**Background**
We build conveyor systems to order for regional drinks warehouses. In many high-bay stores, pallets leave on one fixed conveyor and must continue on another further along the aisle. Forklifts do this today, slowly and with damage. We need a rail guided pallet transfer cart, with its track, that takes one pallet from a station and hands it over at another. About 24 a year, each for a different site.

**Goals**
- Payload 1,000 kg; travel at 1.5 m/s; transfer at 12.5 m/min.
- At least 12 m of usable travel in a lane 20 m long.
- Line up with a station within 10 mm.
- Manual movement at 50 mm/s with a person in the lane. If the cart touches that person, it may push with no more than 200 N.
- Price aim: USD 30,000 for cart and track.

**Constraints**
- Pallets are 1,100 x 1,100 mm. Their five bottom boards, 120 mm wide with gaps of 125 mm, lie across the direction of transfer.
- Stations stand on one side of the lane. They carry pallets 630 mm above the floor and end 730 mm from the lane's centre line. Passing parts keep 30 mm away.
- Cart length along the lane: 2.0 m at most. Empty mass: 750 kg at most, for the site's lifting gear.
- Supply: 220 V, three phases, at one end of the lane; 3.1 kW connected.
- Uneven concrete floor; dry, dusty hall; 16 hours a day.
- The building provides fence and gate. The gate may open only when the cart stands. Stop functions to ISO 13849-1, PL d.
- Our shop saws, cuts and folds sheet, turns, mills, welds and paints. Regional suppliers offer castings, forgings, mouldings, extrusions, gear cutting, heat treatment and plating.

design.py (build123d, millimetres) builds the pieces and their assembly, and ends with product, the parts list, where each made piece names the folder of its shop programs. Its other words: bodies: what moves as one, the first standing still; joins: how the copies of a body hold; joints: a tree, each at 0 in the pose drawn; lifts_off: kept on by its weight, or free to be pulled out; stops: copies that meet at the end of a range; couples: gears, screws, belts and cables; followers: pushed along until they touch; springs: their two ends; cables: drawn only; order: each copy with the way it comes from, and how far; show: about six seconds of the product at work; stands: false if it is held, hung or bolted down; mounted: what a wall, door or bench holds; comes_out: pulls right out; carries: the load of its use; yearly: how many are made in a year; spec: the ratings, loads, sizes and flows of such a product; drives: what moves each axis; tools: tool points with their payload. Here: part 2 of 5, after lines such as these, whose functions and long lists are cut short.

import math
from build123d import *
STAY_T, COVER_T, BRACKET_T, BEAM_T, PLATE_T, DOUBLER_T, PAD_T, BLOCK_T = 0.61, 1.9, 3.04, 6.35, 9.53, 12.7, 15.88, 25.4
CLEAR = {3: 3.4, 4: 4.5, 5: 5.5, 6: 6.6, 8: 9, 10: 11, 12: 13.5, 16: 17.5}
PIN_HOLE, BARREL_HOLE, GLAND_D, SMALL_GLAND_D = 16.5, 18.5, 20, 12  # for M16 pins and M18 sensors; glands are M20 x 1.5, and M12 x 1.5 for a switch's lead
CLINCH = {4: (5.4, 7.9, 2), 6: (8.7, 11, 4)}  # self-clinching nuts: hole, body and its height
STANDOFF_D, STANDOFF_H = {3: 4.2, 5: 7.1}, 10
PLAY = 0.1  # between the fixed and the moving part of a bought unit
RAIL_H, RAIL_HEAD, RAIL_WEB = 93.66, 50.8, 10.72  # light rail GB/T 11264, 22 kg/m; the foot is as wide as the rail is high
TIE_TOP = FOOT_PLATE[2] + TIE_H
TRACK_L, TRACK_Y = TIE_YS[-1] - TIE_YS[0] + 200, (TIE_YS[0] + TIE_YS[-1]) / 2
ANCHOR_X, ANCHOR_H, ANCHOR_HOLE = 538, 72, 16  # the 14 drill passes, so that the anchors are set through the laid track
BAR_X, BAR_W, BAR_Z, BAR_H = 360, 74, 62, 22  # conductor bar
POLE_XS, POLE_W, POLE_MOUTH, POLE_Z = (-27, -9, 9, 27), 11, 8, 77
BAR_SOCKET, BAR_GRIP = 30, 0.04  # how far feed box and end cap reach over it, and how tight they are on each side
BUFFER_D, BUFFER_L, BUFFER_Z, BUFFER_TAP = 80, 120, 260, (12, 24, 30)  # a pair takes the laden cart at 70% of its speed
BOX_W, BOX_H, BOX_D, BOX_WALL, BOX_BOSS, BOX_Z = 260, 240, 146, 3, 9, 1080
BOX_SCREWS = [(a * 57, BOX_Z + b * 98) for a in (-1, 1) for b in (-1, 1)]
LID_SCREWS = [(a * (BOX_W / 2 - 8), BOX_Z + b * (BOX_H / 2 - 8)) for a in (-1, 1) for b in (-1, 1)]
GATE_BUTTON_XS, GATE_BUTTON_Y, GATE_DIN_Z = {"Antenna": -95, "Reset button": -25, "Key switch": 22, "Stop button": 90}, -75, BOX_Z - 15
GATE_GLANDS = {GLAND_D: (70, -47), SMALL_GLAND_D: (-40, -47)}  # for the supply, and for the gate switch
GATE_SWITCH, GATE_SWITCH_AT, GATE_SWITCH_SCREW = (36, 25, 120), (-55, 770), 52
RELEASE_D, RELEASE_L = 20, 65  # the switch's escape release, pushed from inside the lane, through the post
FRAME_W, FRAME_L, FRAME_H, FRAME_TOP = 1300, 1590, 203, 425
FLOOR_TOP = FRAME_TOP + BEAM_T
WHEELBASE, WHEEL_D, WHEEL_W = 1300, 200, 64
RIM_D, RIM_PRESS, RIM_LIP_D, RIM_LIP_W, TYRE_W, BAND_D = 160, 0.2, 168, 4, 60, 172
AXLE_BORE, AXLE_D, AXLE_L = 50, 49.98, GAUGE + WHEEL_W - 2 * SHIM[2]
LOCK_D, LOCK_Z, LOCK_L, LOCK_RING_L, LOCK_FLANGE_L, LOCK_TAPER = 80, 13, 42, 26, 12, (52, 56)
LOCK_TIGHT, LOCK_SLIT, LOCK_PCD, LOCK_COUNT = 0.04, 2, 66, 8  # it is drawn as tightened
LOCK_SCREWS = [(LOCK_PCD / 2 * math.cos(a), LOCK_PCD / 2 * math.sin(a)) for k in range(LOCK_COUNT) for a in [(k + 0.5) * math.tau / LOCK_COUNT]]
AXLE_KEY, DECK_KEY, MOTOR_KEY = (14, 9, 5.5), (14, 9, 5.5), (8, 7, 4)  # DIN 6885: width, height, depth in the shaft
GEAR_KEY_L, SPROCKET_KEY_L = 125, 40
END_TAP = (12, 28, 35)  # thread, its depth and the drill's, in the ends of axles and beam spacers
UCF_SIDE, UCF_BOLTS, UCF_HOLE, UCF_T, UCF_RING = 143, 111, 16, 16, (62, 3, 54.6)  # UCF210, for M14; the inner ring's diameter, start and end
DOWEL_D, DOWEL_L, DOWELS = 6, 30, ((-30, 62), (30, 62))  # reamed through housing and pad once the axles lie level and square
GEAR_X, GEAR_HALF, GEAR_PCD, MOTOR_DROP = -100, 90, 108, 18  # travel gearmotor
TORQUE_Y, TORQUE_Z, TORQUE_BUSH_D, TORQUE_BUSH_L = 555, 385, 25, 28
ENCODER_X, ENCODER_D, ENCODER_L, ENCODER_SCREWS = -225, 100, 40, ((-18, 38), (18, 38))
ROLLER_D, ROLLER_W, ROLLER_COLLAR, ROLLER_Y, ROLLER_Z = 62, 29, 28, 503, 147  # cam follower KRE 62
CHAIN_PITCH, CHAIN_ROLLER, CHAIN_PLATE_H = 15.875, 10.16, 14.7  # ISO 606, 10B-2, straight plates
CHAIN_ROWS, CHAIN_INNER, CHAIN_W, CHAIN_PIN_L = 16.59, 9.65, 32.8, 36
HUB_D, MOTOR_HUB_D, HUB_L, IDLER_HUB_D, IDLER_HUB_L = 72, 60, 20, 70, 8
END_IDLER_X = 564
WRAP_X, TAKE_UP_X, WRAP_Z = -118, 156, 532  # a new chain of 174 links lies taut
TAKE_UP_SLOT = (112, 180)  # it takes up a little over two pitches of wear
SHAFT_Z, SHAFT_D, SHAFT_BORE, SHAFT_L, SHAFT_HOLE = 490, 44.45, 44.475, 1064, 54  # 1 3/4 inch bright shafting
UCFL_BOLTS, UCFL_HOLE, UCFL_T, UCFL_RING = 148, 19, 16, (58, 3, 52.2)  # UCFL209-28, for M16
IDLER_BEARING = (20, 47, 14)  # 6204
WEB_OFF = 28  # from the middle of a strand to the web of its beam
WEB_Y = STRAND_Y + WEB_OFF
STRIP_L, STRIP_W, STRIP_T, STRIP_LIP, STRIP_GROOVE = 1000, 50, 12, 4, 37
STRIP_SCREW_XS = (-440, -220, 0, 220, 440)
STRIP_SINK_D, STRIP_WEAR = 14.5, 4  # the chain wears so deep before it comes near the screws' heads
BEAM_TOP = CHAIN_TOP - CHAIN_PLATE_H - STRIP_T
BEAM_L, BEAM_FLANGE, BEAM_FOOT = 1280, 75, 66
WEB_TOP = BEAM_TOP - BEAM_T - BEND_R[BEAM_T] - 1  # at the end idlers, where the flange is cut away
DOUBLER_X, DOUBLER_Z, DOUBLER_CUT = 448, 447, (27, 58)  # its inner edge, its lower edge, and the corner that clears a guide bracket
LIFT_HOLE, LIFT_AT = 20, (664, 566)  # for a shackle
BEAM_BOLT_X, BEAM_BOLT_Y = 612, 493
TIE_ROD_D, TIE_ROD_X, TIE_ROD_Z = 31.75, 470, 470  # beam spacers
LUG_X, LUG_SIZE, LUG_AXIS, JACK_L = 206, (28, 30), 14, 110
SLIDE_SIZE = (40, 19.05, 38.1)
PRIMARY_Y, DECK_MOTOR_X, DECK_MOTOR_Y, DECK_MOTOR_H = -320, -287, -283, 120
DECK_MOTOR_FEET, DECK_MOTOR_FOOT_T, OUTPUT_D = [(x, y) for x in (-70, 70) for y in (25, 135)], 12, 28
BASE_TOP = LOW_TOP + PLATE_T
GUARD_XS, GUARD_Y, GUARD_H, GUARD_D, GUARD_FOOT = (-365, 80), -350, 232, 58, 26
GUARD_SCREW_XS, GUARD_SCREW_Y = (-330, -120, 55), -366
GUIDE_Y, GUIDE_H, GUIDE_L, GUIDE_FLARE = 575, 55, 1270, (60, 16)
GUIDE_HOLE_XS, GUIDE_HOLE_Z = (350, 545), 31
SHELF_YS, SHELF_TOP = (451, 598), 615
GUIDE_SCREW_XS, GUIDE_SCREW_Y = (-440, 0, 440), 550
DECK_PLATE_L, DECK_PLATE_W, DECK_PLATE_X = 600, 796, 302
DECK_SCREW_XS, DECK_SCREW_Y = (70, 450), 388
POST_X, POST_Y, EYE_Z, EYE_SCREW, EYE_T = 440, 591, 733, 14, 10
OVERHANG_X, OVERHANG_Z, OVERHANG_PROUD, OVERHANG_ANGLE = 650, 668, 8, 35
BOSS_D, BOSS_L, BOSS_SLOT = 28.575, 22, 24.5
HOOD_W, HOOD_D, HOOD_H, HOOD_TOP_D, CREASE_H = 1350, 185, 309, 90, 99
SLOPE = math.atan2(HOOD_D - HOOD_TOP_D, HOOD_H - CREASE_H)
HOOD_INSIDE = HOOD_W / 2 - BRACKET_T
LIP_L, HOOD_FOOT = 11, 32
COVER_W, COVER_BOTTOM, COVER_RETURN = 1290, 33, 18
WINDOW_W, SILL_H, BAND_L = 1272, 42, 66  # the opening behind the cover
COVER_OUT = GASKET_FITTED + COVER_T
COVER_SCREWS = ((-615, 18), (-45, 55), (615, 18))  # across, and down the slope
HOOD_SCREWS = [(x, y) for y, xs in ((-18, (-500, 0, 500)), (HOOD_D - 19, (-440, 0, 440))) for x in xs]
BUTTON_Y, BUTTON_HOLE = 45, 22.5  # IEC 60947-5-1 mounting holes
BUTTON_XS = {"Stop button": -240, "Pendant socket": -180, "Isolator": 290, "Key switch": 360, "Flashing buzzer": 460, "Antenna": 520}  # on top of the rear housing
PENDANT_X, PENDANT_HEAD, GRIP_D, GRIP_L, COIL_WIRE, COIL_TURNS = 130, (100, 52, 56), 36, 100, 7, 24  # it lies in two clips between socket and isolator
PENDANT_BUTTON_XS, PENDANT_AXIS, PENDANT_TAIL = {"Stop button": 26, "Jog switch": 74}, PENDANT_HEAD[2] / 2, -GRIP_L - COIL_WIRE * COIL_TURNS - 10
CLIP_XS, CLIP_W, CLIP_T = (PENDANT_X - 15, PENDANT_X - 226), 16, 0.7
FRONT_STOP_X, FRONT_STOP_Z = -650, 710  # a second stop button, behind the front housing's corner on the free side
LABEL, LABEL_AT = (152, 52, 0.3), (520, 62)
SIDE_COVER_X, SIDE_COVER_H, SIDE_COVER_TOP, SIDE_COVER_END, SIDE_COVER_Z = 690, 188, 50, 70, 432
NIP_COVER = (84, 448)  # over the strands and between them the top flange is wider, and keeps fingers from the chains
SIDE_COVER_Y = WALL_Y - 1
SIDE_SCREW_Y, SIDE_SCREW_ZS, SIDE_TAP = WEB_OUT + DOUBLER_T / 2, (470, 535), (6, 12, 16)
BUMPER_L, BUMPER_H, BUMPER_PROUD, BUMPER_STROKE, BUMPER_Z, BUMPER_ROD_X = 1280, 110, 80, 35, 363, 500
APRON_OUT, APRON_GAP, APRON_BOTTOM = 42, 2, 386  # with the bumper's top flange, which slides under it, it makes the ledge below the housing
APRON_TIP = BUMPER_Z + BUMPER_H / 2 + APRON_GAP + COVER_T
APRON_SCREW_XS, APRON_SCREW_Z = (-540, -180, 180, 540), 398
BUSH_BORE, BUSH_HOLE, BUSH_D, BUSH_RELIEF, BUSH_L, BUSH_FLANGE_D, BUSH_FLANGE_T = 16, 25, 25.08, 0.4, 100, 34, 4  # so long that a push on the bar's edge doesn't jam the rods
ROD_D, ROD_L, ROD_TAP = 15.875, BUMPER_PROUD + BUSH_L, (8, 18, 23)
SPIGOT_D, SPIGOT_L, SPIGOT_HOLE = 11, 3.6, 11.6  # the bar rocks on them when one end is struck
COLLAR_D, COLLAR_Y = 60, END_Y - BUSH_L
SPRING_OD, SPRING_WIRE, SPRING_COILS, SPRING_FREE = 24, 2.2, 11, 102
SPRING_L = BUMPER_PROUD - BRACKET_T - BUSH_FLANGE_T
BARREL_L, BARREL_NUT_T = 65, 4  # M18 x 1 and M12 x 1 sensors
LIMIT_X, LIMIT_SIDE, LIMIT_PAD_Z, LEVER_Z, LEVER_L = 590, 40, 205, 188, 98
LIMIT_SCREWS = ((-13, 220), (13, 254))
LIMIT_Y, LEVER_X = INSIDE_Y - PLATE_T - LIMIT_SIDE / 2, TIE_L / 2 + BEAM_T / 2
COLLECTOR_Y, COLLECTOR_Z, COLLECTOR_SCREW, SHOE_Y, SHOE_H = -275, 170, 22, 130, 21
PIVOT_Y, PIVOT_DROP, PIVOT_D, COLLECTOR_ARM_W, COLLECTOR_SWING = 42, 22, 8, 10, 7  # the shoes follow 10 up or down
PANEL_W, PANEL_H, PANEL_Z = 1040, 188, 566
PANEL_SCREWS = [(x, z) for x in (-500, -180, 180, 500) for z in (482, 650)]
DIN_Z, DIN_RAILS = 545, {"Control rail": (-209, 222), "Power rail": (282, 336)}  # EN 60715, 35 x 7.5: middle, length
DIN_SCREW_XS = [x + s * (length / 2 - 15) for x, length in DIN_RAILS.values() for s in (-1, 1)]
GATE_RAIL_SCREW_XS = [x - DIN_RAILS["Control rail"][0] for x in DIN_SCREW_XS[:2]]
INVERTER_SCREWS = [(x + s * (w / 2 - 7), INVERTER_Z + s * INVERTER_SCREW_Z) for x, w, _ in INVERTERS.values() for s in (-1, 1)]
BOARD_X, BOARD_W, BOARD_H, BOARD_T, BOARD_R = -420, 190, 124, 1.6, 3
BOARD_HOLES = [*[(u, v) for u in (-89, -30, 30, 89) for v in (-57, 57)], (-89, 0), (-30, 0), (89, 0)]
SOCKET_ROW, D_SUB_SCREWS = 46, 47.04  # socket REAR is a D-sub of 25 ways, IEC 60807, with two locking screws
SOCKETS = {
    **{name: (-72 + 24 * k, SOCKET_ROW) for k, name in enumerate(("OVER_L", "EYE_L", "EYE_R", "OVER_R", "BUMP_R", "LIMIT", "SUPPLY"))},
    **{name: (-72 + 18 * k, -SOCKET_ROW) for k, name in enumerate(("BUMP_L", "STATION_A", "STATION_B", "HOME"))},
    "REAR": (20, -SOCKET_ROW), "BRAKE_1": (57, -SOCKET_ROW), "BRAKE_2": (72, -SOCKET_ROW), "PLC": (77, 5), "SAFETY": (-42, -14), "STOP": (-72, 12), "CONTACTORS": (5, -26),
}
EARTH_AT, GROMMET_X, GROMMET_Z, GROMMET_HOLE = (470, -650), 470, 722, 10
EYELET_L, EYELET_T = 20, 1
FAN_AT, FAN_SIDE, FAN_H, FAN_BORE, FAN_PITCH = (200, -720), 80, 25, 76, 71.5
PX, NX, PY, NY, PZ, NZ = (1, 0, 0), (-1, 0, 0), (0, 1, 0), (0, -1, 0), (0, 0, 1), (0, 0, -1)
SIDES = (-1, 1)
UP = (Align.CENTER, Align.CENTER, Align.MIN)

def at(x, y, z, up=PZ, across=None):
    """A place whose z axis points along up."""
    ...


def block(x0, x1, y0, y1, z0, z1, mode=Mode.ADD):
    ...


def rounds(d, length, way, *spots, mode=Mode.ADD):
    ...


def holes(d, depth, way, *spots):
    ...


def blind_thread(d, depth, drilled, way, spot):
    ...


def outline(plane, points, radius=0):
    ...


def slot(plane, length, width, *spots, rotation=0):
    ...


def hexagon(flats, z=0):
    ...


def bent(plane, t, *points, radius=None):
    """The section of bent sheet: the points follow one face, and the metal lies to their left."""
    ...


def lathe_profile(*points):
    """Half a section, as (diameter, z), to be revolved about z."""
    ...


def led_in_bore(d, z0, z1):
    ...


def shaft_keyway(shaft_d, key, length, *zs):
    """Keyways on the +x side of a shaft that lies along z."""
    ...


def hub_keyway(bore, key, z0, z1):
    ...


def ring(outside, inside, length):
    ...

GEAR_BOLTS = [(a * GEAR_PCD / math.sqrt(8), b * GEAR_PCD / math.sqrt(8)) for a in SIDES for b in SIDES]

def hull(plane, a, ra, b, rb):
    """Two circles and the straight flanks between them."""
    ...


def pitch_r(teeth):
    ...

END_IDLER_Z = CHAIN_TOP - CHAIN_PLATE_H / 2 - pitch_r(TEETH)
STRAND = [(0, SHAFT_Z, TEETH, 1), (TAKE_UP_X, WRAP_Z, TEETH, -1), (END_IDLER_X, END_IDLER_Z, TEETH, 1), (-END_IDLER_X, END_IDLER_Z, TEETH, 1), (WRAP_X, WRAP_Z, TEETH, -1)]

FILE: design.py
def make_chain_beam():
    height, t = BEAM_TOP - FRAME_TOP, BEAM_T
    web = lambda *spots: [(x, 0, z - FRAME_TOP) for x, z in spots]
    with BuildPart() as beam:
        extrude(bent(Plane.YZ, t, (-BEAM_FLANGE, height - t), (0, height - t), (0, 0), (BEAM_FOOT, 0)), BEAM_L / 2, both=True)
        for s in SIDES:  # room for the end idlers
            block(s * STRIP_L / 2, s * BEAM_L / 2, -BEAM_FLANGE, t, WEB_TOP - FRAME_TOP, height, Mode.SUBTRACT)
        holes(PIN_HOLE, t, PY, *web(*[(x, z) for x, z, _, _ in STRAND[2:]]))
        extrude(slot(Plane.XZ, TAKE_UP_SLOT[1] - TAKE_UP_SLOT[0] + PIN_HOLE, PIN_HOLE, (sum(TAKE_UP_SLOT) / 2, WRAP_Z - FRAME_TOP)), -t, mode=Mode.SUBTRACT)
        holes(SHAFT_HOLE, t, PY, *web((0, SHAFT_Z)))
        holes(CLEAR[16], t, PY, *web(*[(s * UCFL_BOLTS / 2, SHAFT_Z) for s in SIDES]))
        holes(CLEAR[12], t, PY, *web(*[(s * TIE_ROD_X, TIE_ROD_Z) for s in SIDES]))
        holes(CLEAR[12], t, PZ, *[(s * BEAM_BOLT_X, BEAM_BOLT_Y - WEB_Y, 0) for s in SIDES])
        holes(6, t, NZ, *[(x, -WEB_OFF, height) for x in STRIP_SCREW_XS], *[(s * x, DECK_SCREW_Y - WEB_Y, height) for s in SIDES for x in DECK_SCREW_XS])
    return beam.part


def make_beam_doubler():  # welded all round on the web, behind an end idler; its nose has the lifting hole and carries the side cover
    nose, (cut_x, cut_z), half = SIDE_COVER_X - COVER_T, DOUBLER_CUT, DOUBLER_T / 2
    shape = [(DOUBLER_X, DOUBLER_Z), (nose, DOUBLER_Z), (nose, WEB_TOP), (DOUBLER_X + cut_x, WEB_TOP), (DOUBLER_X, WEB_TOP - cut_z)]
    with BuildPart() as doubler:
        extrude(outline(Plane.XZ, shape, 3), half, both=True)
        for d, (x, z) in ((PIN_HOLE, (END_IDLER_X, END_IDLER_Z)), (CLEAR[12], (TIE_ROD_X, TIE_ROD_Z)), (LIFT_HOLE, LIFT_AT)):
            holes(d, DOUBLER_T, PY, (x, -half, z))
        for z in SIDE_SCREW_ZS:
            blind_thread(*SIDE_TAP, NX, (nose, 0, z))
    return doubler.part


def make_deck_bearing_pad():  # welded on the web, and tapped for the flange bearing
    with BuildPart() as pad:
        for s in SIDES:
            extrude(hull(Plane.XY, (0, 0), 45, (s * UCFL_BOLTS / 2, 0), 26), PAD_T)
        holes(SHAFT_HOLE, PAD_T, PZ, (0, 0, 0))
        holes(16, PAD_T, PZ, *[(s * UCFL_BOLTS / 2, 0, 0) for s in SIDES])
    return pad.part


def make_take_up_slide():  # keeps the slackened pin square to the web; the jack screw pushes it, and leaves the pin's nut free
    length, t, height = SLIDE_SIZE
    with BuildPart() as slide:
        block(-length / 2, length / 2, 0, t, -height / 2, height / 2)
        holes(PIN_HOLE, t, PY, (0, 0, 0))
    return slide.part


def make_take_up_lug():
    depth, height = LUG_SIZE
    with BuildPart() as lug:
        block(0, PAD_T, 0, depth, -height / 2, height / 2)
        holes(10, PAD_T, PX, (0, LUG_AXIS, 0))
    return lug.part


def make_wear_strip():
    half, height = STRIP_L / 2, STRIP_T + STRIP_LIP
    with BuildPart() as strip:
        extrude(outline(Plane.XZ, [(-half, 0), (half, 0), (half - height, height), (height - half, height)]), STRIP_W / 2, both=True)
        block(-STRIP_L / 2, STRIP_L / 2, -STRIP_GROOVE / 2, STRIP_GROOVE / 2, STRIP_T, STRIP_T + STRIP_LIP, Mode.SUBTRACT)
        holes(STRIP_SINK_D, STRIP_WEAR, NZ, *[(x, 0, STRIP_T) for x in STRIP_SCREW_XS])
        with Locations(*[(x, 0, STRIP_T - STRIP_WEAR) for x in STRIP_SCREW_XS]):
            CounterSinkHole(CLEAR[6] / 2, STRIP_SINK_D / 2, counter_sink_angle=90)
    return strip.part


def make_beam_spacer():
    with BuildPart() as spacer:
        Cylinder(TIE_ROD_D / 2, 2 * WEB_Y)
        blind_thread(*END_TAP, NZ, (0, 0, WEB_Y))
        blind_thread(*END_TAP, PZ, (0, 0, -WEB_Y))
    return spacer.part


def make_chain_guard():  # open toward the gearmotor, as the cart is below: the lane's fence keeps people out
    (x0, x1), t, corner = GUARD_XS, COVER_T, 6
    with BuildPart() as guard:
        extrude(bent(Plane.YZ.offset(x0 + corner), t, (-GUARD_FOOT, 0), (t, 0), (t, GUARD_H - t), (GUARD_D, GUARD_H - t)), x1 - x0 - 2 * corner)
        extrude(bent(Plane.XY.offset(corner), t, (x0, GUARD_D), (x0, 0), (x1, 0), (x1, GUARD_D)), GUARD_H - 2 * corner)
        reach = SHAFT_Z - BASE_TOP
        extrude(slot(Plane.XZ, 2 * reach + SHAFT_HOLE, SHAFT_HOLE, (0, 0), rotation=90), GUARD_FOOT, both=True, mode=Mode.SUBTRACT)
        holes(CLEAR[6], t, PZ, *[(x, GUARD_SCREW_Y - GUARD_Y, 0) for x in GUARD_SCREW_XS])
    return guard.part


def make_guide_bracket():  # its origin lies on the plane of the beam's web, under the shelf
    reach = GUIDE_SCREW_Y - WEB_Y - BEAM_T
    with BuildPart() as bracket:
        extrude(outline(Plane.YZ, [(0, 0), (0, -55), (reach - 15, -12), (reach + 20, -12), (reach + 20, 0)]), PAD_T / 2, both=True)
        holes(8, 12, NZ, (0, reach, 0))
    return bracket.part


def make_guide_shelf():  # closes the gap beside the chain, and lifts off for the take-up
    with BuildPart() as shelf:
        block(-GUIDE_L / 2, GUIDE_L / 2, *SHELF_YS, -BEAM_T, 0)
        fillet(shelf.edges().filter_by(Axis.Z), 3)
        holes(CLEAR[8], BEAM_T, NZ, *[(x, GUIDE_SCREW_Y, 0) for x in GUIDE_SCREW_XS])
    return shelf.part


def make_pallet_guide():  # both ends are flared
    (run, flare), half = GUIDE_FLARE, GUIDE_L / 2
    with BuildPart() as guide:
        extrude(bent(Plane.XY, BEAM_T, (-half, flare), (run - half, 0), (half - run, 0), (half, flare)), GUIDE_H)
        holes(10, BEAM_T, PY, *[(s * x, 0, GUIDE_HOLE_Z) for x in GUIDE_HOLE_XS for s in SIDES])
    return guide.part


def make_sensor_post():  # set back from the guide, out of the pallet's way
    eye = EYE_Z - SHELF_TOP
    half = [(16, 0), (16, GUIDE_H - 10), (7, GUIDE_H), (7, eye - 26), (11, eye - 20), (11, eye + 22)]
    with BuildPart() as post:
        extrude(outline(Plane.XZ, [*half, *[(-x, z) for x, z in half[::-1]]]), BEAM_T, dir=PY)
        holes(3, BEAM_T, PY, *[(0, 0, eye + s * EYE_SCREW) for s in SIDES])
    return post.part


def make_deck_plate():
    half, t = DECK_PLATE_L / 2, BRACKET_T
    with BuildPart() as plate:
        Box(DECK_PLATE_L - 18, DECK_PLATE_W, t, align=UP)
        extrude(bent(Plane.XZ, t, (t - half, -30), (t - half, 0), (half - t, 0), (half - t, -30)), WEB_Y - BEAM_FLANGE - 3, both=True)
        holes(CLEAR[6], t, PZ, *[(x - DECK_PLATE_X, s * DECK_SCREW_Y, 0) for x in DECK_SCREW_XS for s in SIDES])
    return plate.part


# Housings: each has its origin on the floor, at the face toward the deck, with y outward

SLOPE_OUT = (0, math.cos(SLOPE), math.sin(SLOPE))
SLOPE_IN = tuple(-v for v in SLOPE_OUT)


def on_slope(down, out=0):
    """y and z of a point that lies so far down the sloped face, and so far outside it."""
    return (HOOD_TOP_D + down * math.sin(SLOPE) + out * math.cos(SLOPE), HOOD_H - down * math.cos(SLOPE) + out * math.sin(SLOPE))


def front_line(out, bottom, down):
    """The housing's front, so far outside its face: from a height, by the crease, to a place down the slope."""
    return [(HOOD_D + out, bottom), (HOOD_D + out, CREASE_H + out * math.tan(SLOPE / 2)), on_slope(down, out)]


def window(width, bottom, down):
    """An opening in the front, with its edges square to the sheet."""
    extrude(outline(Plane.YZ, [*front_line(10, bottom, down), *front_line(-10, bottom, down)[::-1]]), width / 2, both=True, mode=Mode.SUBTRACT)


def housing_wall(openings, on_top, eyes=()):
    """Foot, wall, top, and the lip that the front is welded on; openings holds the wall's holes by size, on_top those of the top, and eyes the slots for slanted sensors."""
    t = COVER_T
    corner = on_slope(t * (1 - 2 * math.sin(SLOPE)) / math.cos(SLOPE), -2 * t)
    with BuildPart() as wall:
        extrude(bent(Plane.YZ, t, (-HOOD_FOOT, 0), (t, 0), (t, HOOD_H - t), corner, on_slope(LIP_L, -2 * t)), HOOD_INSIDE, both=True)
        holes(CLEAR[6], t, PZ, *[(x, y, 0) for x, y in HOOD_SCREWS if y < 0])
        for d, spots in openings.items():
            holes(d, t, PY, *[(x, 0, z - FLOOR_TOP) for x, z in spots])
        for d, xs in on_top.items():
            holes(d, t, NZ, *[(x, BUTTON_Y, HOOD_H) for x in xs])
        for x, z in eyes:
            extrude(slot(Plane.XZ, BOSS_SLOT, BARREL_HOLE, (x, z - FLOOR_TOP)), -t, mode=Mode.SUBTRACT)
    return wall.part


def make_front_wall():  # it is turned round, so that its x runs against the cart's
    eye_x = OVERHANG_X - COVER_T / 2 * math.tan(math.radians(OVERHANG_ANGLE))
    return housing_wall({STANDOFF_D[5]: PANEL_SCREWS, GROMMET_HOLE: [(s * GROMMET_X, GROMMET_Z) for s in SIDES], BUTTON_HOLE: [(-FRONT_STOP_X, FRONT_STOP_Z)]}, {},
                        [(s * eye_x, OVERHANG_Z) for s in SIDES])


def make_rear_wall():
    return housing_wall({}, {BUTTON_HOLE: BUTTON_XS.values(), CLINCH[4][0]: CLIP_XS})


def make_eye_boss():  # its mitre is welded on the inside of the front wall, and aims an overhang eye
    with BuildPart() as boss:
        rounds(BOSS_D, BOSS_L + BOSS_D, NZ, (0, 0, BOSS_L))
        holes(18, BOSS_L + BOSS_D, NZ, (0, 0, BOSS_L))
        split(bisect_by=Plane.XY.rotated((0, -OVERHANG_ANGLE, 0)))
    return boss.part


def make_housing_front():  # a closed frame, which the cover's gasket lies on
    with BuildPart() as front:
        extrude(bent(Plane.YZ, COVER_T, (HOOD_D - HOOD_FOOT + 2, 0), *front_line(0, 0, 0)), HOOD_INSIDE, both=True)
        window(WINDOW_W, SILL_H, BAND_L)
        holes(CLEAR[6], COVER_T, PZ, *[(x, y, 0) for x, y in HOOD_SCREWS if y > 0])
        holes(CLINCH[6][0], 2 * COVER_T, SLOPE_IN, *[(x, *on_slope(down, COVER_T / 2)) for x, down in COVER_SCREWS])
    return front.part


def make_housing_cheek():
    with BuildPart() as cheek:
        extrude(outline(Plane.YZ, [(0, 0), (HOOD_D, 0), (HOOD_D, CREASE_H), on_slope(0), (0, HOOD_H)], 3), BRACKET_T / 2, both=True)
    return cheek.part


def make_access_cover():  # hangs by its top flange on the housing, with its holes in line for the screws
    t = COVER_T
    corner = (COVER_OUT * math.sin(SLOPE) - t) / math.cos(SLOPE)
    with BuildPart() as cover:
        extrude(bent(Plane.YZ, t, *front_line(COVER_OUT, COVER_BOTTOM, corner), (HOOD_TOP_D - COVER_RETURN, HOOD_H + t)), COVER_W / 2, both=True)
        holes(CLEAR[6], 2 * t, SLOPE_IN, *[(x, *on_slope(down, COVER_OUT + t / 2)) for x, down in COVER_SCREWS])
    return cover.part


def make_cover_tongue():  # hooks behind the sill, and draws the cover's lower edge onto the gasket
    grip = -COVER_OUT
    with BuildPart() as tongue:
        extrude(outline(Plane.YZ, [(0, 4), (0, 34), (-8, 34), (-18, 14), (-18, -14), (grip - 4, -14), (grip, -6), (grip, 4)]), BRACKET_T / 2, both=True)
    return tongue.part


def make_number_plate():
    with BuildPart() as plate:
        with BuildSketch():
            RectangleRounded(*LABEL[:2], 3)
        extrude(amount=LABEL[2])
    return plate.part


def make_side_cover():  # screwed from outside, so that the chains are served with the housings shut
    t, corner, half = COVER_T, 5, SIDE_COVER_Y
    with BuildPart() as cover:
        extrude(bent(Plane.XZ, t, (-14, 0), (0, 0), (0, SIDE_COVER_H), (-SIDE_COVER_TOP, SIDE_COVER_H)), half - corner, both=True)
        extrude(bent(Plane.XY.offset(corner), t, (-SIDE_COVER_END, -half), (0, -half), (0, half), (-SIDE_COVER_END, half)), SIDE_COVER_H - 2 * corner)
        block(-NIP_COVER[0], -SIDE_COVER_TOP, -NIP_COVER[1], NIP_COVER[1], SIDE_COVER_H - t, SIDE_COVER_H)
        holes(CLEAR[6], t, NX, *[(0, s * SIDE_SCREW_Y, z - SIDE_COVER_Z) for s in SIDES for z in SIDE_SCREW_ZS])
    return cover.part


# Bumpers

def make_bumper():  # at the end of the stroke its lower flange meets the end plate; the upper one stays 1 short of the apron
    depth, half = BUMPER_PROUD - BUMPER_STROKE, BUMPER_H / 2
    with BuildPart() as bumper:
        extrude(bent(Plane.YZ, BRACKET_T, (-depth, -half), (0, -half), (0, half), (COVER_T + 1 - depth, half)), BUMPER_L / 2, both=True)
        holes(SPIGOT_HOLE, BRACKET_T, NY, *[(s * BUMPER_ROD_X, 0, 0) for s in SIDES])
    return bumper.part


def make_bumper_apron():  # roofs the gap that the bumper closes; y = 0 lies on the end plate
    with BuildPart() as apron:
        extrude(bent(Plane.YZ, COVER_T, (APRON_OUT, APRON_TIP), (0, FLOOR_TOP), (0, APRON_BOTTOM)), BUMPER_L / 2, both=True)
        holes(CLEAR[5], COVER_T, PY, *[(x, 0, APRON_SCREW_Z) for x in APRON_SCREW_XS])
    return apron.part


def make_bumper_rod():
    with BuildPart() as rod:
        revolve(lathe_profile((0, 0), (SPIGOT_D - 0.6, 0), (SPIGOT_D, 0.3), (SPIGOT_D, SPIGOT_L), (ROD_D, SPIGOT_L), (ROD_D, ROD_L - 0.5), (ROD_D - 1, ROD_L), (0, ROD_L)), Axis.Z)
        blind_thread(*ROD_TAP, PZ, (0, 0, 0))
        blind_thread(*ROD_TAP, NZ, (0, 0, ROD_L))
    return rod.part


def make_bumper_bush():
    section = lathe_profile((BUSH_BORE + 1, -BUSH_FLANGE_T), (BUSH_FLANGE_D, -BUSH_FLANGE_T), (BUSH_FLANGE_D, 0), (BUSH_D, 0), (BUSH_D, PLATE_T), (BUSH_HOLE - BUSH_RELIEF, PLATE_T + 1),
                            (BUSH_HOLE - BUSH_RELIEF, BUSH_L - 0.5), (BUSH_HOLE - BUSH_RELIEF - 1, BUSH_L), (BUSH_BORE, BUSH_L), (BUSH_BORE, 0.5 - BUSH_FLANGE_T))
    with BuildPart() as bush:
        revolve(section, Axis.Z)
    return bush.part


def make_bumper_collar():  # stops the rod, and is the target of its switch
    return ring(COLLAR_D, CLEAR[8], PLATE_T)


def make_bumper_spring():
    return ring(SPRING_OD, SPRING_OD - 2 * SPRING_WIRE, SPRING_L)


# Control cabinet

def make_mounting_plate():
    spots = lambda places: [(x, 0, z - PANEL_Z) for x, z in places]
    with BuildPart() as plate:
        with BuildSketch(Plane.XZ):
            RectangleRounded(PANEL_W, PANEL_H, 5)
        extrude(amount=-COVER_T)
        holes(CLEAR[5], COVER_T, PY, *spots(PANEL_SCREWS))
        holes(CLINCH[4][0], COVER_T, PY, *spots(INVERTER_SCREWS), *spots((x, DIN_Z) for x in DIN_SCREW_XS))
        holes(STANDOFF_D[3], COVER_T, PY, *[(BOARD_X + u, 0, v) for u, v in BOARD_HOLES])
    return plate.part


def make_interface_board():  # fuses, field sockets with lamps that are read with the cover off, and the two brake switches
    with BuildPart() as board:
        with BuildSketch():
            RectangleRounded(BOARD_W, BOARD_H, BOARD_R)
            with Locations(*BOARD_HOLES, *[(SOCKETS["REAR"][0] + s * D_SUB_SCREWS / 2, SOCKETS["REAR"][1]) for s in SIDES]):
                Circle(1.6, mode=Mode.SUBTRACT)
        extrude(amount=BOARD_T)
    return board.part


# Bought: track

def make_rail():  # two lengths, butt welded on site, are drawn as one
    foot, head, web = RAIL_H / 2, RAIL_HEAD / 2, RAIL_WEB / 2
    half = [(foot, 0), (foot, 6), (web, 16.7), (web, 66.7), (head, 71.5), (head, RAIL_H)]
    with BuildPart() as rail:
        with BuildSketch(Plane.XZ) as section:
            Polygon(*half, *[(-x, z) for x, z in half[::-1]], align=None)
            fillet([v for v in section.vertices() if v.Y > RAIL_H - 1 or abs(v.X) < web + 1], 7)
        extrude(amount=TRACK_L / 2, both=True)
    return rail.part


def make_anchor():  # the length in the concrete is left out
    with BuildPart() as stud:
        Cylinder(6, ANCHOR_H, align=UP)
        chamfer(stud.edges().sort_by(Axis.Z)[-1], 0.6)
    return stud.part


def make_conductor_bar():  # its lengths and their joiners are drawn as one
    with BuildPart() as bar:
        Box(BAR_W, TRACK_L, BAR_H, align=UP)
        for x in POLE_XS:
            block(x - POLE_W / 2, x + POLE_W / 2, -TRACK_L / 2, TRACK_L / 2, POLE_Z - BAR_Z - 3, POLE_Z - BAR_Z, Mode.SUBTRACT)
            block(x - POLE_MOUTH / 2, x + POLE_MOUTH / 2, -TRACK_L / 2, TRACK_L / 2, POLE_Z - BAR_Z, BAR_H, Mode.SUBTRACT)
    return bar.part


def make_conductor():
    with BuildPart() as strip:
        Box(POLE_W, TRACK_L, 3, align=(Align.CENTER, Align.CENTER, Align.MAX))
    return strip.part


def make_feed_box():  # where the building's supply is connected
    with BuildPart() as box:
        block(-43, 43, -90, BAR_SOCKET, -12, 46)
        fillet(box.edges().filter_by(Axis.Y), 5)
        block(BAR_GRIP - BAR_W / 2, BAR_W / 2 - BAR_GRIP, 0, BAR_SOCKET, BAR_GRIP, BAR_H - BAR_GRIP, Mode.SUBTRACT)
        rounds(24, 25, NY, (0, -90, 16))
    return box.part


def make_bar_cap():
    with BuildPart() as cap:
        block(-BAR_W / 2 - 3, BAR_W / 2 + 3, -BAR_SOCKET, 3, -3, BAR_H + 3)
        block(BAR_GRIP - BAR_W / 2, BAR_W / 2 - BAR_GRIP, -BAR_SOCKET, 0, BAR_GRIP, BAR_H - BAR_GRIP, Mode.SUBTRACT)
    return cap.part


HANGER_SEAT = 7


def make_bar_hanger():
    seat = BAR_Z - TIE_TOP
    with BuildPart() as hanger:
        Box(BAR_W + 8, 30, seat + 14, align=UP)
        block(-BAR_W / 2, BAR_W / 2, -15, 15, seat, seat + 14, Mode.SUBTRACT)
        holes(CLEAR[4], seat, PZ, (0, 0, 0))
        holes(12, seat, PZ, (0, 0, HANGER_SEAT))
    return hanger.part


def make_buffer():
    with BuildPart() as buffer:
        Cylinder(BUFFER_D / 2, BUFFER_L, align=UP)
        fillet(buffer.edges().sort_by(Axis.Z)[-1], 6)
        rounds(BUFFER_TAP[0], 20, NZ, (0, 0, 0))
    return buffer.part


# Bought: running gear and drives

def make_tyre():
    with BuildPart() as tyre:
        Cylinder(WHEEL_D / 2, TYRE_W, align=UP)
        chamfer(tyre.edges().filter_by(GeomType.CIRCLE), 3)
        holes(BAND_D, TYRE_W, PZ, (0, 0, 0))
    return tyre.part


def make_locking_sleeve():  # the inner ring of a locking assembly: slit, tapered outside, with the flange that its screws bear on
    bore, (thin, thick), flange = AXLE_D - LOCK_TIGHT, LOCK_TAPER, LOCK_L - LOCK_FLANGE_L
    section = lathe_profile((bore + 1, 0), (thin, 0), (thick, LOCK_RING_L), (thick, flange), (LOCK_D - 1, flange), (LOCK_D - 1, LOCK_L), (bore, LOCK_L), (bore, 0.5))
    with BuildPart() as sleeve:
        revolve(section, Axis.Z)
        holes(CLEAR[8], LOCK_FLANGE_L, PZ, *[(x, y, flange) for x, y in LOCK_SCREWS])
        block(0, LOCK_D, -LOCK_SLIT / 2, LOCK_SLIT / 2, 0, LOCK_L, Mode.SUBTRACT)
    return sleeve.part


def make_locking_ring():  # the outer ring, which the screws draw up the taper
    outside, (thin, thick) = LOCK_D + LOCK_TIGHT, LOCK_TAPER
    with BuildPart() as wedge:
        revolve(lathe_profile((thin, 0), (outside - 1, 0), (outside, 0.5), (outside, LOCK_RING_L), (thick, LOCK_RING_L)), Axis.Z)
        holes(8, LOCK_RING_L, PZ, *[(x, y, 0) for x, y in LOCK_SCREWS])
        block(-LOCK_D, 0, -LOCK_SLIT / 2, LOCK_SLIT / 2, 0, LOCK_RING_L, Mode.SUBTRACT)
    return wedge.part


def make_key(key, length):
    with BuildPart() as part:
        extrude(slot(Plane.YZ, length, key[0], (0, 0), rotation=90), key[1])
    return part.part


def journal(d, z0, z1, races, mode=Mode.ADD, way=PZ):
    """The turning part of a unit with its raceways (diameter, from, to), or the room for it."""
    more = PLAY if mode == Mode.SUBTRACT else 0
    for size, a, b in [(d, z0, z1), *races]:
        rounds(size + more, b - a + more, way, tuple(Vector(way) * (a - more / 2)), mode=mode)


UCF_RACE, UCFL_RACE = [(72, 16, 28)], [(68, 16, 28)]


def make_axle_bearing():
    with BuildPart() as housing:
        with BuildSketch():
            RectangleRounded(UCF_SIDE, UCF_SIDE, 16)
            with GridLocations(UCF_BOLTS, UCF_BOLTS, 2, 2):
                Circle(UCF_HOLE / 2, mode=Mode.SUBTRACT)
            with Locations(*DOWELS):
                Circle(DOWEL_D / 2, mode=Mode.SUBTRACT)
        extrude(amount=UCF_T)
        revolve(lathe_profile((0, UCF_T), (116, UCF_T), (110, 37), (104, 40), (90, 40), (90, 35), (0, 35)), Axis.Z)
        rounds(7, 14, PY, (0, 53, 27))  # grease nipple
        journal(UCF_RING[0], 0, 40, UCF_RACE, Mode.SUBTRACT)
    return housing.part


def insert_ring(sizes, bore, race):  # one of its two set screws is drawn
    d, z0, z1 = sizes
    with BuildPart() as inner:
        journal(d, z0, z1, race)
        led_in_bore(bore, z0, z1)
        holes(8, d, PX, (0, 0, z1 - 6))
    return inner.part


def make_axle_insert():
    return insert_ring(UCF_RING, AXLE_BORE, UCF_RACE)


def make_deck_bearing():
    with BuildPart() as housing:
        for s in SIDES:
            extrude(hull(Plane.XY, (0, 0), 54, (s * UCFL_BOLTS / 2, 0), 20), UCFL_T)
        revolve(lathe_profile((0, UCFL_T), (106, UCFL_T), (102, 36), (98, 38), (85, 38), (85, 34), (0, 34)), Axis.Z)
        holes(UCFL_HOLE, UCFL_T, PZ, *[(s * UCFL_BOLTS / 2, 0, 0) for s in SIDES])
        journal(UCFL_RING[0], 0, 38, UCFL_RACE, Mode.SUBTRACT)
    return housing.part


def make_deck_insert():
    return insert_ring(UCFL_RING, SHAFT_BORE, UCFL_RACE)


def brake_motor(d, frame, cowl, start, way):
    """Flange, finned frame and the cowl over brake and fan, from start along way."""
    place = Plane(at(*start, way))
    with BuildPart() as motor:
        rounds(d, 14, way, start)
        with BuildSketch(place.offset(14)):
            Circle(d / 2 - 14)
            with PolarLocations(d / 2 - 10, 20):
                Rectangle(14, 4)
        extrude(amount=frame)
        with BuildSketch(place.offset(14 + frame)):
            Circle(d / 2 - 1)
        extrude(amount=cowl)
        fillet(motor.edges().filter_by(GeomType.CIRCLE).sort_by(Axis(start, way))[-1], 16)
        with BuildSketch(place.offset(14 + frame + cowl)):
            with PolarLocations(d / 4, 12):
                SlotOverall(d / 5, 7)
        extrude(amount=-3, mode=Mode.SUBTRACT)
    return motor.part


HOLLOW_SHAFT = (70, -GEAR_HALF - 2, GEAR_HALF + 16, [(90, -70, -50), (90, 50, 70)])
TRAVEL_BOX = (155, -360, 8)  # the cable entry of the terminal box

def make_travel_gearmotor():
    with BuildPart() as case:
        block(10 - GEAR_HALF, GEAR_HALF - 10, -125, 100, -120, 100)
        fillet(case.edges().filter_by(Axis.X).group_by(Axis.Y)[-1], 45)
        rounds(132, 2 * GEAR_HALF, PX, (-GEAR_HALF, 0, 0))
        add(brake_motor(198, 240, 140, (0, -125, -MOTOR_DROP), NY))
        block(70, 175, TRAVEL_BOX[1], TRAVEL_BOX[1] + 110, -MOTOR_DROP - 48, -MOTOR_DROP + 48)
        rounds(10, 70, NX, (-90, -420, -MOTOR_DROP))  # the brake's hand release, drawn fixed
        journal(*HOLLOW_SHAFT, Mode.SUBTRACT, PX)
        holes(10, 20, PX, *[(-GEAR_HALF, y, z) for y, z in GEAR_BOLTS])
    return case.part


def make_travel_hollow_shaft():
    _, z0, z1, _ = HOLLOW_SHAFT
    with BuildPart() as shaft:
        journal(*HOLLOW_SHAFT)
        led_in_bore(AXLE_BORE, z0, z1)
        hub_keyway(AXLE_BORE, AXLE_KEY, z0, z1)
        holes(8, 40, PY, (0, 0, z1 - 8))
    return shaft.part


def make_torque_bush():  # the two steel sleeves and the rubber between them are drawn as one
    d, end = TORQUE_BUSH_D + 0.05, TORQUE_BUSH_L
    with BuildPart() as bush:
        revolve(lathe_profile((12.2, 0), (18, 0), (18, 2), (d - 1, 2), (d, 3), (d, end - 3), (d - 1, end - 2), (18, end - 2), (18, end), (12.2, end)), Axis.Z)
    return bush.part


OUTPUT_JOURNAL = (35, -60, 0, [(55, -40, -20)])
OUTPUT_KEY_Z = DECK_MOTOR_Y - PRIMARY_Y - HUB_L / 2
DECK_BOX = (113, 213, 0)  # the cable entry of the terminal box


def make_deck_gearmotor():
    with BuildPart() as case:
        block(-55, 55, 0, 170, 2 - DECK_MOTOR_H, 70)
        fillet(case.edges().filter_by(Axis.Y).group_by(Axis.Z)[-1], 40)
        block(-85, 85, 8, 152, -DECK_MOTOR_H, DECK_MOTOR_FOOT_T - DECK_MOTOR_H)
        add(brake_motor(158, 170, 120, (0, 170, 0), PY))
        block(55, 140, DECK_BOX[1], DECK_BOX[1] + 100, -42, 42)
        holes(CLEAR[10], DECK_MOTOR_FOOT_T, PZ, *[(x, y, -DECK_MOTOR_H) for x, y in DECK_MOTOR_FEET])
        journal(*OUTPUT_JOURNAL, Mode.SUBTRACT, NY)
    return case.part


def make_deck_output_shaft():
    with BuildPart() as shaft:
        journal(*OUTPUT_JOURNAL)
        Cylinder(OUTPUT_D / 2 - 0.01, 55, align=UP)
        chamfer(shaft.edges().sort_by(Axis.Z)[-1], 1)
        shaft_keyway(OUTPUT_D, MOTOR_KEY, SPROCKET_KEY_L, OUTPUT_KEY_Z)
    return shaft.part


ENCODER_HUB = (62, 1, ENCODER_L + 13, [(72, 14, 26)])


def make_encoder():
    with BuildPart() as body:
        rounds(ENCODER_D, ENCODER_L, PX, (0, 0, 0))
        chamfer(body.edges().filter_by(GeomType.CIRCLE), 2)
        rounds(16, 16, PZ, (ENCODER_L / 2, 0, ENCODER_D / 2 - 3))  # its two leads leave here
        journal(ENCODER_HUB[0], 0, ENCODER_L, ENCODER_HUB[3], Mode.SUBTRACT, PX)
        holes(4, 9, PX, *[(0, y, z) for y, z in ENCODER_SCREWS])
    return body.part


def make_encoder_hub():
    return insert_ring(ENCODER_HUB[:3], AXLE_BORE, ENCODER_HUB[3])


def make_roller_stud():
    low = -ROLLER_W - 1.6
    with BuildPart() as stud:
        revolve(lathe_profile((0, low), (44, low), (44, low + 0.8), (30, low + 0.8), (30, -0.8), (44, -0.8), (44, 0), (ROLLER_COLLAR - 0.02, 0),
                              (ROLLER_COLLAR - 0.02, 22), (24, 22), (24, 48), (22, 49), (0, 49)), Axis.Z)
        extrude(hexagon(14, low), 7, mode=Mode.SUBTRACT)
    return stud.part


def make_guide_roller():
    return ring(ROLLER_D, 30 + PLAY, ROLLER_W - PLAY)


def chain_layout(sprockets):
    """The angle at which a chain meets each sprocket and the angle it turns round it, its rollers, and the angle of one roller on each."""
    leaves = []
    for (xa, za, na, ha), (xb, zb, nb, hb) in zip(sprockets, [*sprockets[1:], sprockets[0]]):
        leaves.append(math.atan2(zb - za, xb - xa) + math.asin((ha * pitch_r(na) - hb * pitch_r(nb)) / math.hypot(xb - xa, zb - za)))
    wraps = [(leaves[k - 1] - hand * math.pi / 2, hand * (hand * (leaves[k] - leaves[k - 1]) % math.tau)) for k, (*_, hand) in enumerate(sprockets)]
    spans = [(on_wheel(sprockets[k - 1], sum(wraps[k - 1])), on_wheel(sprockets[k], wraps[k][0])) for k in (*range(1, len(sprockets)), 0)]
    wrapped = [abs(turn) * wheel[2] / math.tau for wheel, (_, turn) in zip(sprockets, wraps)]
    free = sum((b - a).length for a, b in spans)
    step = free / (2 * round((sum(wrapped) + free / CHAIN_PITCH) / 2) - sum(wrapped))
    ahead, rollers, phases = (-math.pi / 2 - wraps[0][0]) % math.tau * sprockets[0][2] / math.tau % 1, [], []
    for wheel, (start, _), count, (a, b) in zip(sprockets, wraps, wrapped, spans):
        angles = [start + wheel[3] * (ahead + k) * math.tau / wheel[2] for k in range(math.ceil(count - ahead))]
        phases.append(angles[0])
        ahead = (ahead - count) % 1
        count = (b - a).length / step
        rollers += [on_wheel(wheel, angle) for angle in angles] + [a + (b - a) * ((ahead + k) / count) for k in range(math.ceil(count - ahead))]
        ahead = (ahead - count) % 1
    return wraps, rollers, phases


def on_wheel(wheel, angle, out=0):
    x, z, teeth, hand = wheel
    return Vector(x, z) + Vector(math.cos(angle), math.sin(angle)) * (pitch_r(teeth) + hand * out)


def chain_edge(sprockets, wraps, out):
    arcs = [[on_wheel(wheel, start + turn * f, out) for f in (0, 0.5, 1)] for wheel, (start, turn) in zip(sprockets, wraps)]
    with BuildSketch() as sketch:
        with BuildLine():
            for k, arc in enumerate(arcs):
                Line(arcs[k - 1][2], arc[0])
                ThreePointArc(*arc)
        make_face()
    return sketch.sketch


def make_chain(sprockets):  # the link plates are drawn as three unbroken bands
    wraps, rollers, _ = chain_layout(sprockets)
    outer, middle = (CHAIN_ROWS + CHAIN_INNER) / 2, (CHAIN_ROWS - CHAIN_INNER) / 2
    with BuildPart() as chain:
        for y0, y1 in ((-CHAIN_W / 2, -outer), (-middle, middle), (outer, CHAIN_W / 2)):
            with BuildSketch(Plane.XZ.offset(y0)):
                add(chain_edge(sprockets, wraps, CHAIN_PLATE_H / 2))
                add(chain_edge(sprockets, wraps, -CHAIN_PLATE_H / 2), mode=Mode.SUBTRACT)
            extrude(amount=y1 - y0, dir=NY)
        rounds(CHAIN_ROLLER, CHAIN_PIN_L, PY, *[(p.X, -CHAIN_PIN_L / 2, p.Y) for p in rollers])
    return chain.part


def make_bearing_ring(outer):
    bore, outside, width = IDLER_BEARING
    with BuildPart() as part:
        Cylinder((outside if outer else 28.6) / 2, width, align=UP)
        holes(28.7 if outer else bore, width, PZ, (0, 0, 0))
    return part.part


def circlip(groove, t, back, tips):
    """Its width tapers from the back to the tips; both are negative where it lies in a bore."""
    free, off = groove + back + tips, (tips - back) / 2
    (outside, outside_x), (inside, inside_x) = sorted([(groove, 0), (free, off)], reverse=True)
    with BuildPart() as clip:
        rounds(outside, t, PZ, (outside_x, 0, 0))
        holes(inside, t, PZ, (inside_x, 0, 0))
        block(0, outside, -2, 2, 0, t, Mode.SUBTRACT)
    return clip.part


# Bought: electrics

COLLECTOR_GLAND = (14, 15)  # it grips the supply lead: its length, and how far it lies under the top


def make_collector():  # four poles, each with a leading and a trailing arm
    half, reach = BAR_W / 2, PIVOT_Y + 12
    with BuildPart() as collector:
        block(-half, half, -reach, reach, -32, 0)
        for s in SIDES:
            for x in POLE_XS:
                block(x - (COLLECTOR_ARM_W + PLAY) / 2, x + (COLLECTOR_ARM_W + PLAY) / 2, s * (PIVOT_Y - 12), s * reach, -32, -6, Mode.SUBTRACT)
            rounds(PIVOT_D, BAR_W, PX, (-half, s * PIVOT_Y, -PIVOT_DROP))
        holes(6, 18, NZ, *[(s * COLLECTOR_SCREW, 0, 0) for s in SIDES])
        rounds(22, COLLECTOR_GLAND[0], NX, (-half, 0, -COLLECTOR_GLAND[1]))
    return collector.part


def make_collector_arm():  # its origin lies on the pivot, and lets its shoe rock
    reach, holder, half = SHOE_Y - PIVOT_Y, POLE_Z + SHOE_H - COLLECTOR_Z + PIVOT_DROP, COLLECTOR_ARM_W / 2
    with BuildPart() as arm:
        extrude(hull(Plane.YZ, (0, 0), 10, (reach, holder + 9), 6), half, both=True)
        block(-half, half, reach - 25, reach + 25, holder, holder + 10)
        holes(PIVOT_D + PLAY, COLLECTOR_ARM_W, PX, (-half, 0, 0))
    return arm.part


def make_collector_shoe():
    with BuildPart() as shoe:
        extrude(outline(Plane.YZ, [(-24, 0), (24, 0), (30, 5), (30, SHOE_H), (-30, SHOE_H), (-30, 5)]), POLE_MOUTH / 2 - 1, both=True)
    return shoe.part


LEVER_JOURNAL = (8, 2, 21, [(14, 8, 14)])
LIMIT_ENTRY = (-LIMIT_SIDE / 2 - 10, 0, 50)


def make_limit_switch():  # its origin lies on the lever's axis
    half = LIMIT_SIDE / 2
    with BuildPart() as switch:
        block(-half, half, -half, half, LIMIT_PAD_Z - LEVER_Z, 78)
        block(-half, 16, -17, 17, -15, LIMIT_PAD_Z - LEVER_Z)
        fillet(switch.edges().filter_by(Axis.Y).group_by(Axis.Z)[0], 5)
        rounds(18, 10, PX, LIMIT_ENTRY)
        holes(CLEAR[5], LIMIT_SIDE, PY, *[(x, -half, z - LEVER_Z) for x, z in LIMIT_SCREWS])
        journal(*LEVER_JOURNAL, Mode.SUBTRACT, NX)
    return switch.part


def make_limit_lever():
    x = LEVER_X - LIMIT_X
    with BuildPart() as lever:
        journal(*LEVER_JOURNAL, way=NX)
        rounds(20, 12, PX, (x - 6, 0, 0))
        rounds(6, LEVER_L + 12, NZ, (x, 0, 12))
    return lever.part


def make_barrel_sensor(d=18):  # z = 0 is its face
    with BuildPart() as sensor:
        revolve(lathe_profile((0, 0), (d - 1, 0), (d, 0.5), (d, BARREL_L - 9), (d - 3, BARREL_L - 8), (d - 3, BARREL_L), (0, BARREL_L)), Axis.Z)
    return sensor.part


def make_photo_eye():
    with BuildPart() as eye:
        extrude(outline(Plane.XY, [(-10, -19), (10, -19), (10, 19), (-10, 19)], 3), EYE_T)
        holes(14, 1, NZ, (0, 0, EYE_T))
        holes(CLEAR[3], EYE_T, PZ, *[(0, s * EYE_SCREW, 0) for s in SIDES])
    return eye.part


def make_reflector():
    with BuildPart() as reflector:
        Cylinder(19, EYE_T, align=UP)
        holes(20, 1, NZ, (0, 0, EYE_T))
        holes(CLEAR[3], EYE_T, PZ, *[(0, s * EYE_SCREW, 0) for s in SIDES])
    return reflector.part


BUTTON_BACK = 45


def make_button(*head):
    """A 22 mm panel device; head is its profile in front of the panel."""
    with BuildPart() as button:
        revolve(lathe_profile((0, -BUTTON_BACK), (20, -BUTTON_BACK), (20, -16), (22, -15), (22, 0), (29, 0), (29, 6), *head), Axis.Z)
    return button.part


def make_stop_button():
    return make_button((20, 8), (20, 15), (40, 16), (40, 23), (28, 28), (0, 29))


def make_selector(width, length, height):
    """A switch that is turned by a key or a knob of that size."""
    with BuildPart() as selector:
        add(make_button((27, 12), (0, 12)))
        block(-width / 2, width / 2, -length / 2, length / 2, 12, 12 + height)
    return selector.part


PLUG_NOSE, PENDANT_WALL, PENDANT_TOP = 20, 3, 8


def make_pendant_socket():  # the socket and the pendant's angled plug are drawn as one
    with BuildPart() as plugged:
        add(make_button((24, 8), (24, PENDANT_AXIS + 9), (18, PENDANT_AXIS + 12), (0, PENDANT_AXIS + 12)))
        rounds(16, PLUG_NOSE, PX, (0, 0, PENDANT_AXIS))
    return plugged.part


def make_pendant():  # head, grip with the enabling bar, and the coiled lead, which draws out to 2 m; the coil's turns are drawn as rings
    length, width, height = PENDANT_HEAD
    with BuildPart() as pendant:
        block(0, length, -width / 2, width / 2, 0, height)
        fillet(pendant.edges().filter_by(Axis.Z), 6)
        block(PENDANT_WALL, length - PENDANT_WALL, PENDANT_WALL - width / 2, width / 2 - PENDANT_WALL, PENDANT_WALL, height - PENDANT_TOP, Mode.SUBTRACT)
        holes(22, PENDANT_TOP, NZ, *[(x, 0, height) for x in PENDANT_BUTTON_XS.values()])
        rounds(GRIP_D, GRIP_L, NX, (0, 0, PENDANT_AXIS))
        extrude(slot(Plane.XY.offset(PENDANT_AXIS), 55, 16, (-0.6 * GRIP_L, 0)), GRIP_D / 2 + 6)
        with BuildSketch(Plane.XY.offset(PENDANT_AXIS)):
            with Locations((-GRIP_L - COIL_WIRE * COIL_TURNS / 2, 0)):
                Rectangle(COIL_WIRE * COIL_TURNS, GRIP_D / 2 - COIL_WIRE / 2, align=(Align.CENTER, Align.MIN))
            with Locations((-GRIP_L - COIL_WIRE * COIL_TURNS / 2, (GRIP_D - COIL_WIRE) / 2)), GridLocations(COIL_WIRE, 0, COIL_TURNS, 1):
                RectangleRounded(COIL_WIRE - 0.4, COIL_WIRE, 3)
        revolve(axis=Axis((0, 0, PENDANT_AXIS), PX))
        rounds(12, 12, PX, (PENDANT_TAIL, 0, PENDANT_AXIS))
    return pendant.part


def make_pendant_clip():  # its jaws are drawn a little closer than what they grip, and their lips lead the pendant in
    r = GRIP_D / 2 - 0.04
    root, mouth = [(r * math.cos(math.radians(angle)), PENDANT_AXIS + r * math.sin(math.radians(angle))) for angle in (-45, 35)]
    with BuildPart() as clip:
        with BuildSketch(Plane.YZ):
            with BuildLine():
                Polyline((0, CLIP_T), (10, CLIP_T), root)
                ThreePointArc(root, (r, PENDANT_AXIS), mouth)
                Line(mouth, (r + 1, mouth[1] + 8))
                offset(amount=CLIP_T, side=Side.RIGHT)
            make_face()
            mirror(about=Plane.YZ)
        extrude(amount=CLIP_W / 2, both=True)
        holes(CLEAR[4], CLIP_T, PZ, (0, 0, 0))
    return clip.part


def make_gate_box():  # a stock enclosure, open toward -y, with a rib for the mounting rail and bosses for the lid's screws and the glands
    low, high, half, t = BOX_Z - BOX_H / 2, BOX_Z + BOX_H / 2, BOX_W / 2, BOX_WALL
    with BuildPart() as box:
        block(-half, half, -BOX_D, 0, low, high)
        block(t - half, half - t, -BOX_D, -t, low + t, high - t, Mode.SUBTRACT)
        block(t - half, half - t, -BOX_BOSS, -t, GATE_DIN_Z - 13, GATE_DIN_Z + 13)
        rounds(14, BOX_D, NY, *[(x, 0, z) for x, z in LID_SCREWS])
        rounds(30, BOX_BOSS, PZ, *[(x, y, low) for x, y in GATE_GLANDS.values()])
        fillet(box.edges().filter_by(Axis.Y).filter_by(lambda e: abs(e.center().X) > half - 0.1), 4)
        holes(4, 20, PY, *[(x, -BOX_D, z) for x, z in LID_SCREWS])
        holes(4, 7, PY, *[(x, -BOX_BOSS, GATE_DIN_Z) for x in GATE_RAIL_SCREW_XS])
        holes(CLEAR[5], t, NY, *[(x, 0, z) for x, z in BOX_SCREWS])
        for d, (x, y) in GATE_GLANDS.items():
            holes(d, BOX_BOSS, PZ, (x, y, low))
        holes(BUTTON_HOLE, t, NZ, *[(x, GATE_BUTTON_Y, high) for x in GATE_BUTTON_XS.values()])
    return box.part


def make_gate_lid():  # its seal is left out
    with BuildPart() as lid:
        with BuildSketch(Plane.XZ.offset(BOX_D)):
            with Locations((0, BOX_Z)):
                RectangleRounded(BOX_W, BOX_H, 4)
            with Locations(*LID_SCREWS):
                Circle(CLEAR[4] / 2, mode=Mode.SUBTRACT)
        extrude(amount=BOX_WALL)
    return lid.part


def make_gate_switch():  # its coded actuator is on the gate, which like the fence is the building's
    width, depth, length = GATE_SWITCH
    with BuildPart() as switch:
        block(-width / 2, width / 2, -depth, 0, -length / 2, length / 2)
        fillet(switch.edges().filter_by(Axis.Y), 3)
        holes(CLEAR[4], depth, NY, *[(0, 0, s * GATE_SWITCH_SCREW) for s in SIDES])
        rounds(RELEASE_D, RELEASE_L, PY, (0, 0, 0))
    return switch.part


ISOLATOR_H, ISOLATOR_NECK = 62, 10


def make_isolator():  # z = 0 is the panel's face, which its threaded neck stands through
    with BuildPart() as isolator:
        block(-27, 27, -24, 24, -ISOLATOR_H, -COVER_T)
        revolve(lathe_profile((0, -COVER_T), (22, -COVER_T), (22, ISOLATOR_NECK - 1), (20, ISOLATOR_NECK), (0, ISOLATOR_NECK)), Axis.Z)
    return isolator.part


def make_isolator_handle():  # plate, ring nut and handle are drawn as one
    with BuildPart() as handle:
        block(-24, 24, -24, 24, 0, 6)
        rounds(42, 16, PZ, (0, 0, 0))
        block(-6, 6, -22, 22, 16, 34)
        holes(8, 12, PX, (-6, 12, 25))  # for a padlock
        holes(22, ISOLATOR_NECK + 3, PZ, (0, 0, 0))
    return handle.part


def make_gland():
    with BuildPart() as gland:
        revolve(lathe_profile((0, -8), (20, -8), (20, 7), (25, 7), (25, 22), (18, 29), (0, 29)), Axis.Z)
        extrude(hexagon(24), 4)
        holes(13, 37, PZ, (0, 0, -8))
    return gland.part


def make_small_gland():
    with BuildPart() as gland:
        revolve(lathe_profile((0, -8), (12, -8), (12, 6), (15, 6), (15, 16), (11, 21), (0, 21)), Axis.Z)
        extrude(hexagon(15), 4)
        holes(5, 29, PZ, (0, 0, -8))
    return gland.part


def make_antenna():
    return make_button((20, 14), (16, 80), (10, 84), (0, 84))


STUD_FOOT = 1


def make_earth_lug():
    with BuildPart() as lug:
        extrude(hull(Plane.XY, (0, 0), 6, (-EYELET_L, 0), 2), EYELET_T)
        rounds(6, 10, NX, (10 - EYELET_L, 0, 3))
        holes(6.4, EYELET_T, PZ, (0, 0, 0))
    return lug.part


def make_earth_stud():
    with BuildPart() as stud:
        revolve(lathe_profile((0, 0), (12, 0), (12, STUD_FOOT), (6, STUD_FOOT), (6, 11.4), (4.8, 12), (0, 12)), Axis.Z)
    return stud.part


def make_fan():
    with BuildPart() as fan:
        with BuildSketch():
            RectangleRounded(FAN_SIDE, FAN_SIDE, 4)
            Circle(FAN_BORE / 2, mode=Mode.SUBTRACT)
            Circle(17)
            with GridLocations(FAN_PITCH, FAN_PITCH, 2, 2):
                Circle(CLEAR[4] / 2, mode=Mode.SUBTRACT)
        extrude(amount=FAN_H)
        with BuildSketch():  # the guard
            for angle in (45, 135):
                Rectangle(FAN_BORE + 2, 3, rotation=angle)
        extrude(amount=2)
        for r in (23, 30):
            revolve(lathe_profile((2 * r, 0), (2 * r + 3, 0), (2 * r + 3, 2), (2 * r, 2)), Axis.Z)
    return fan.part
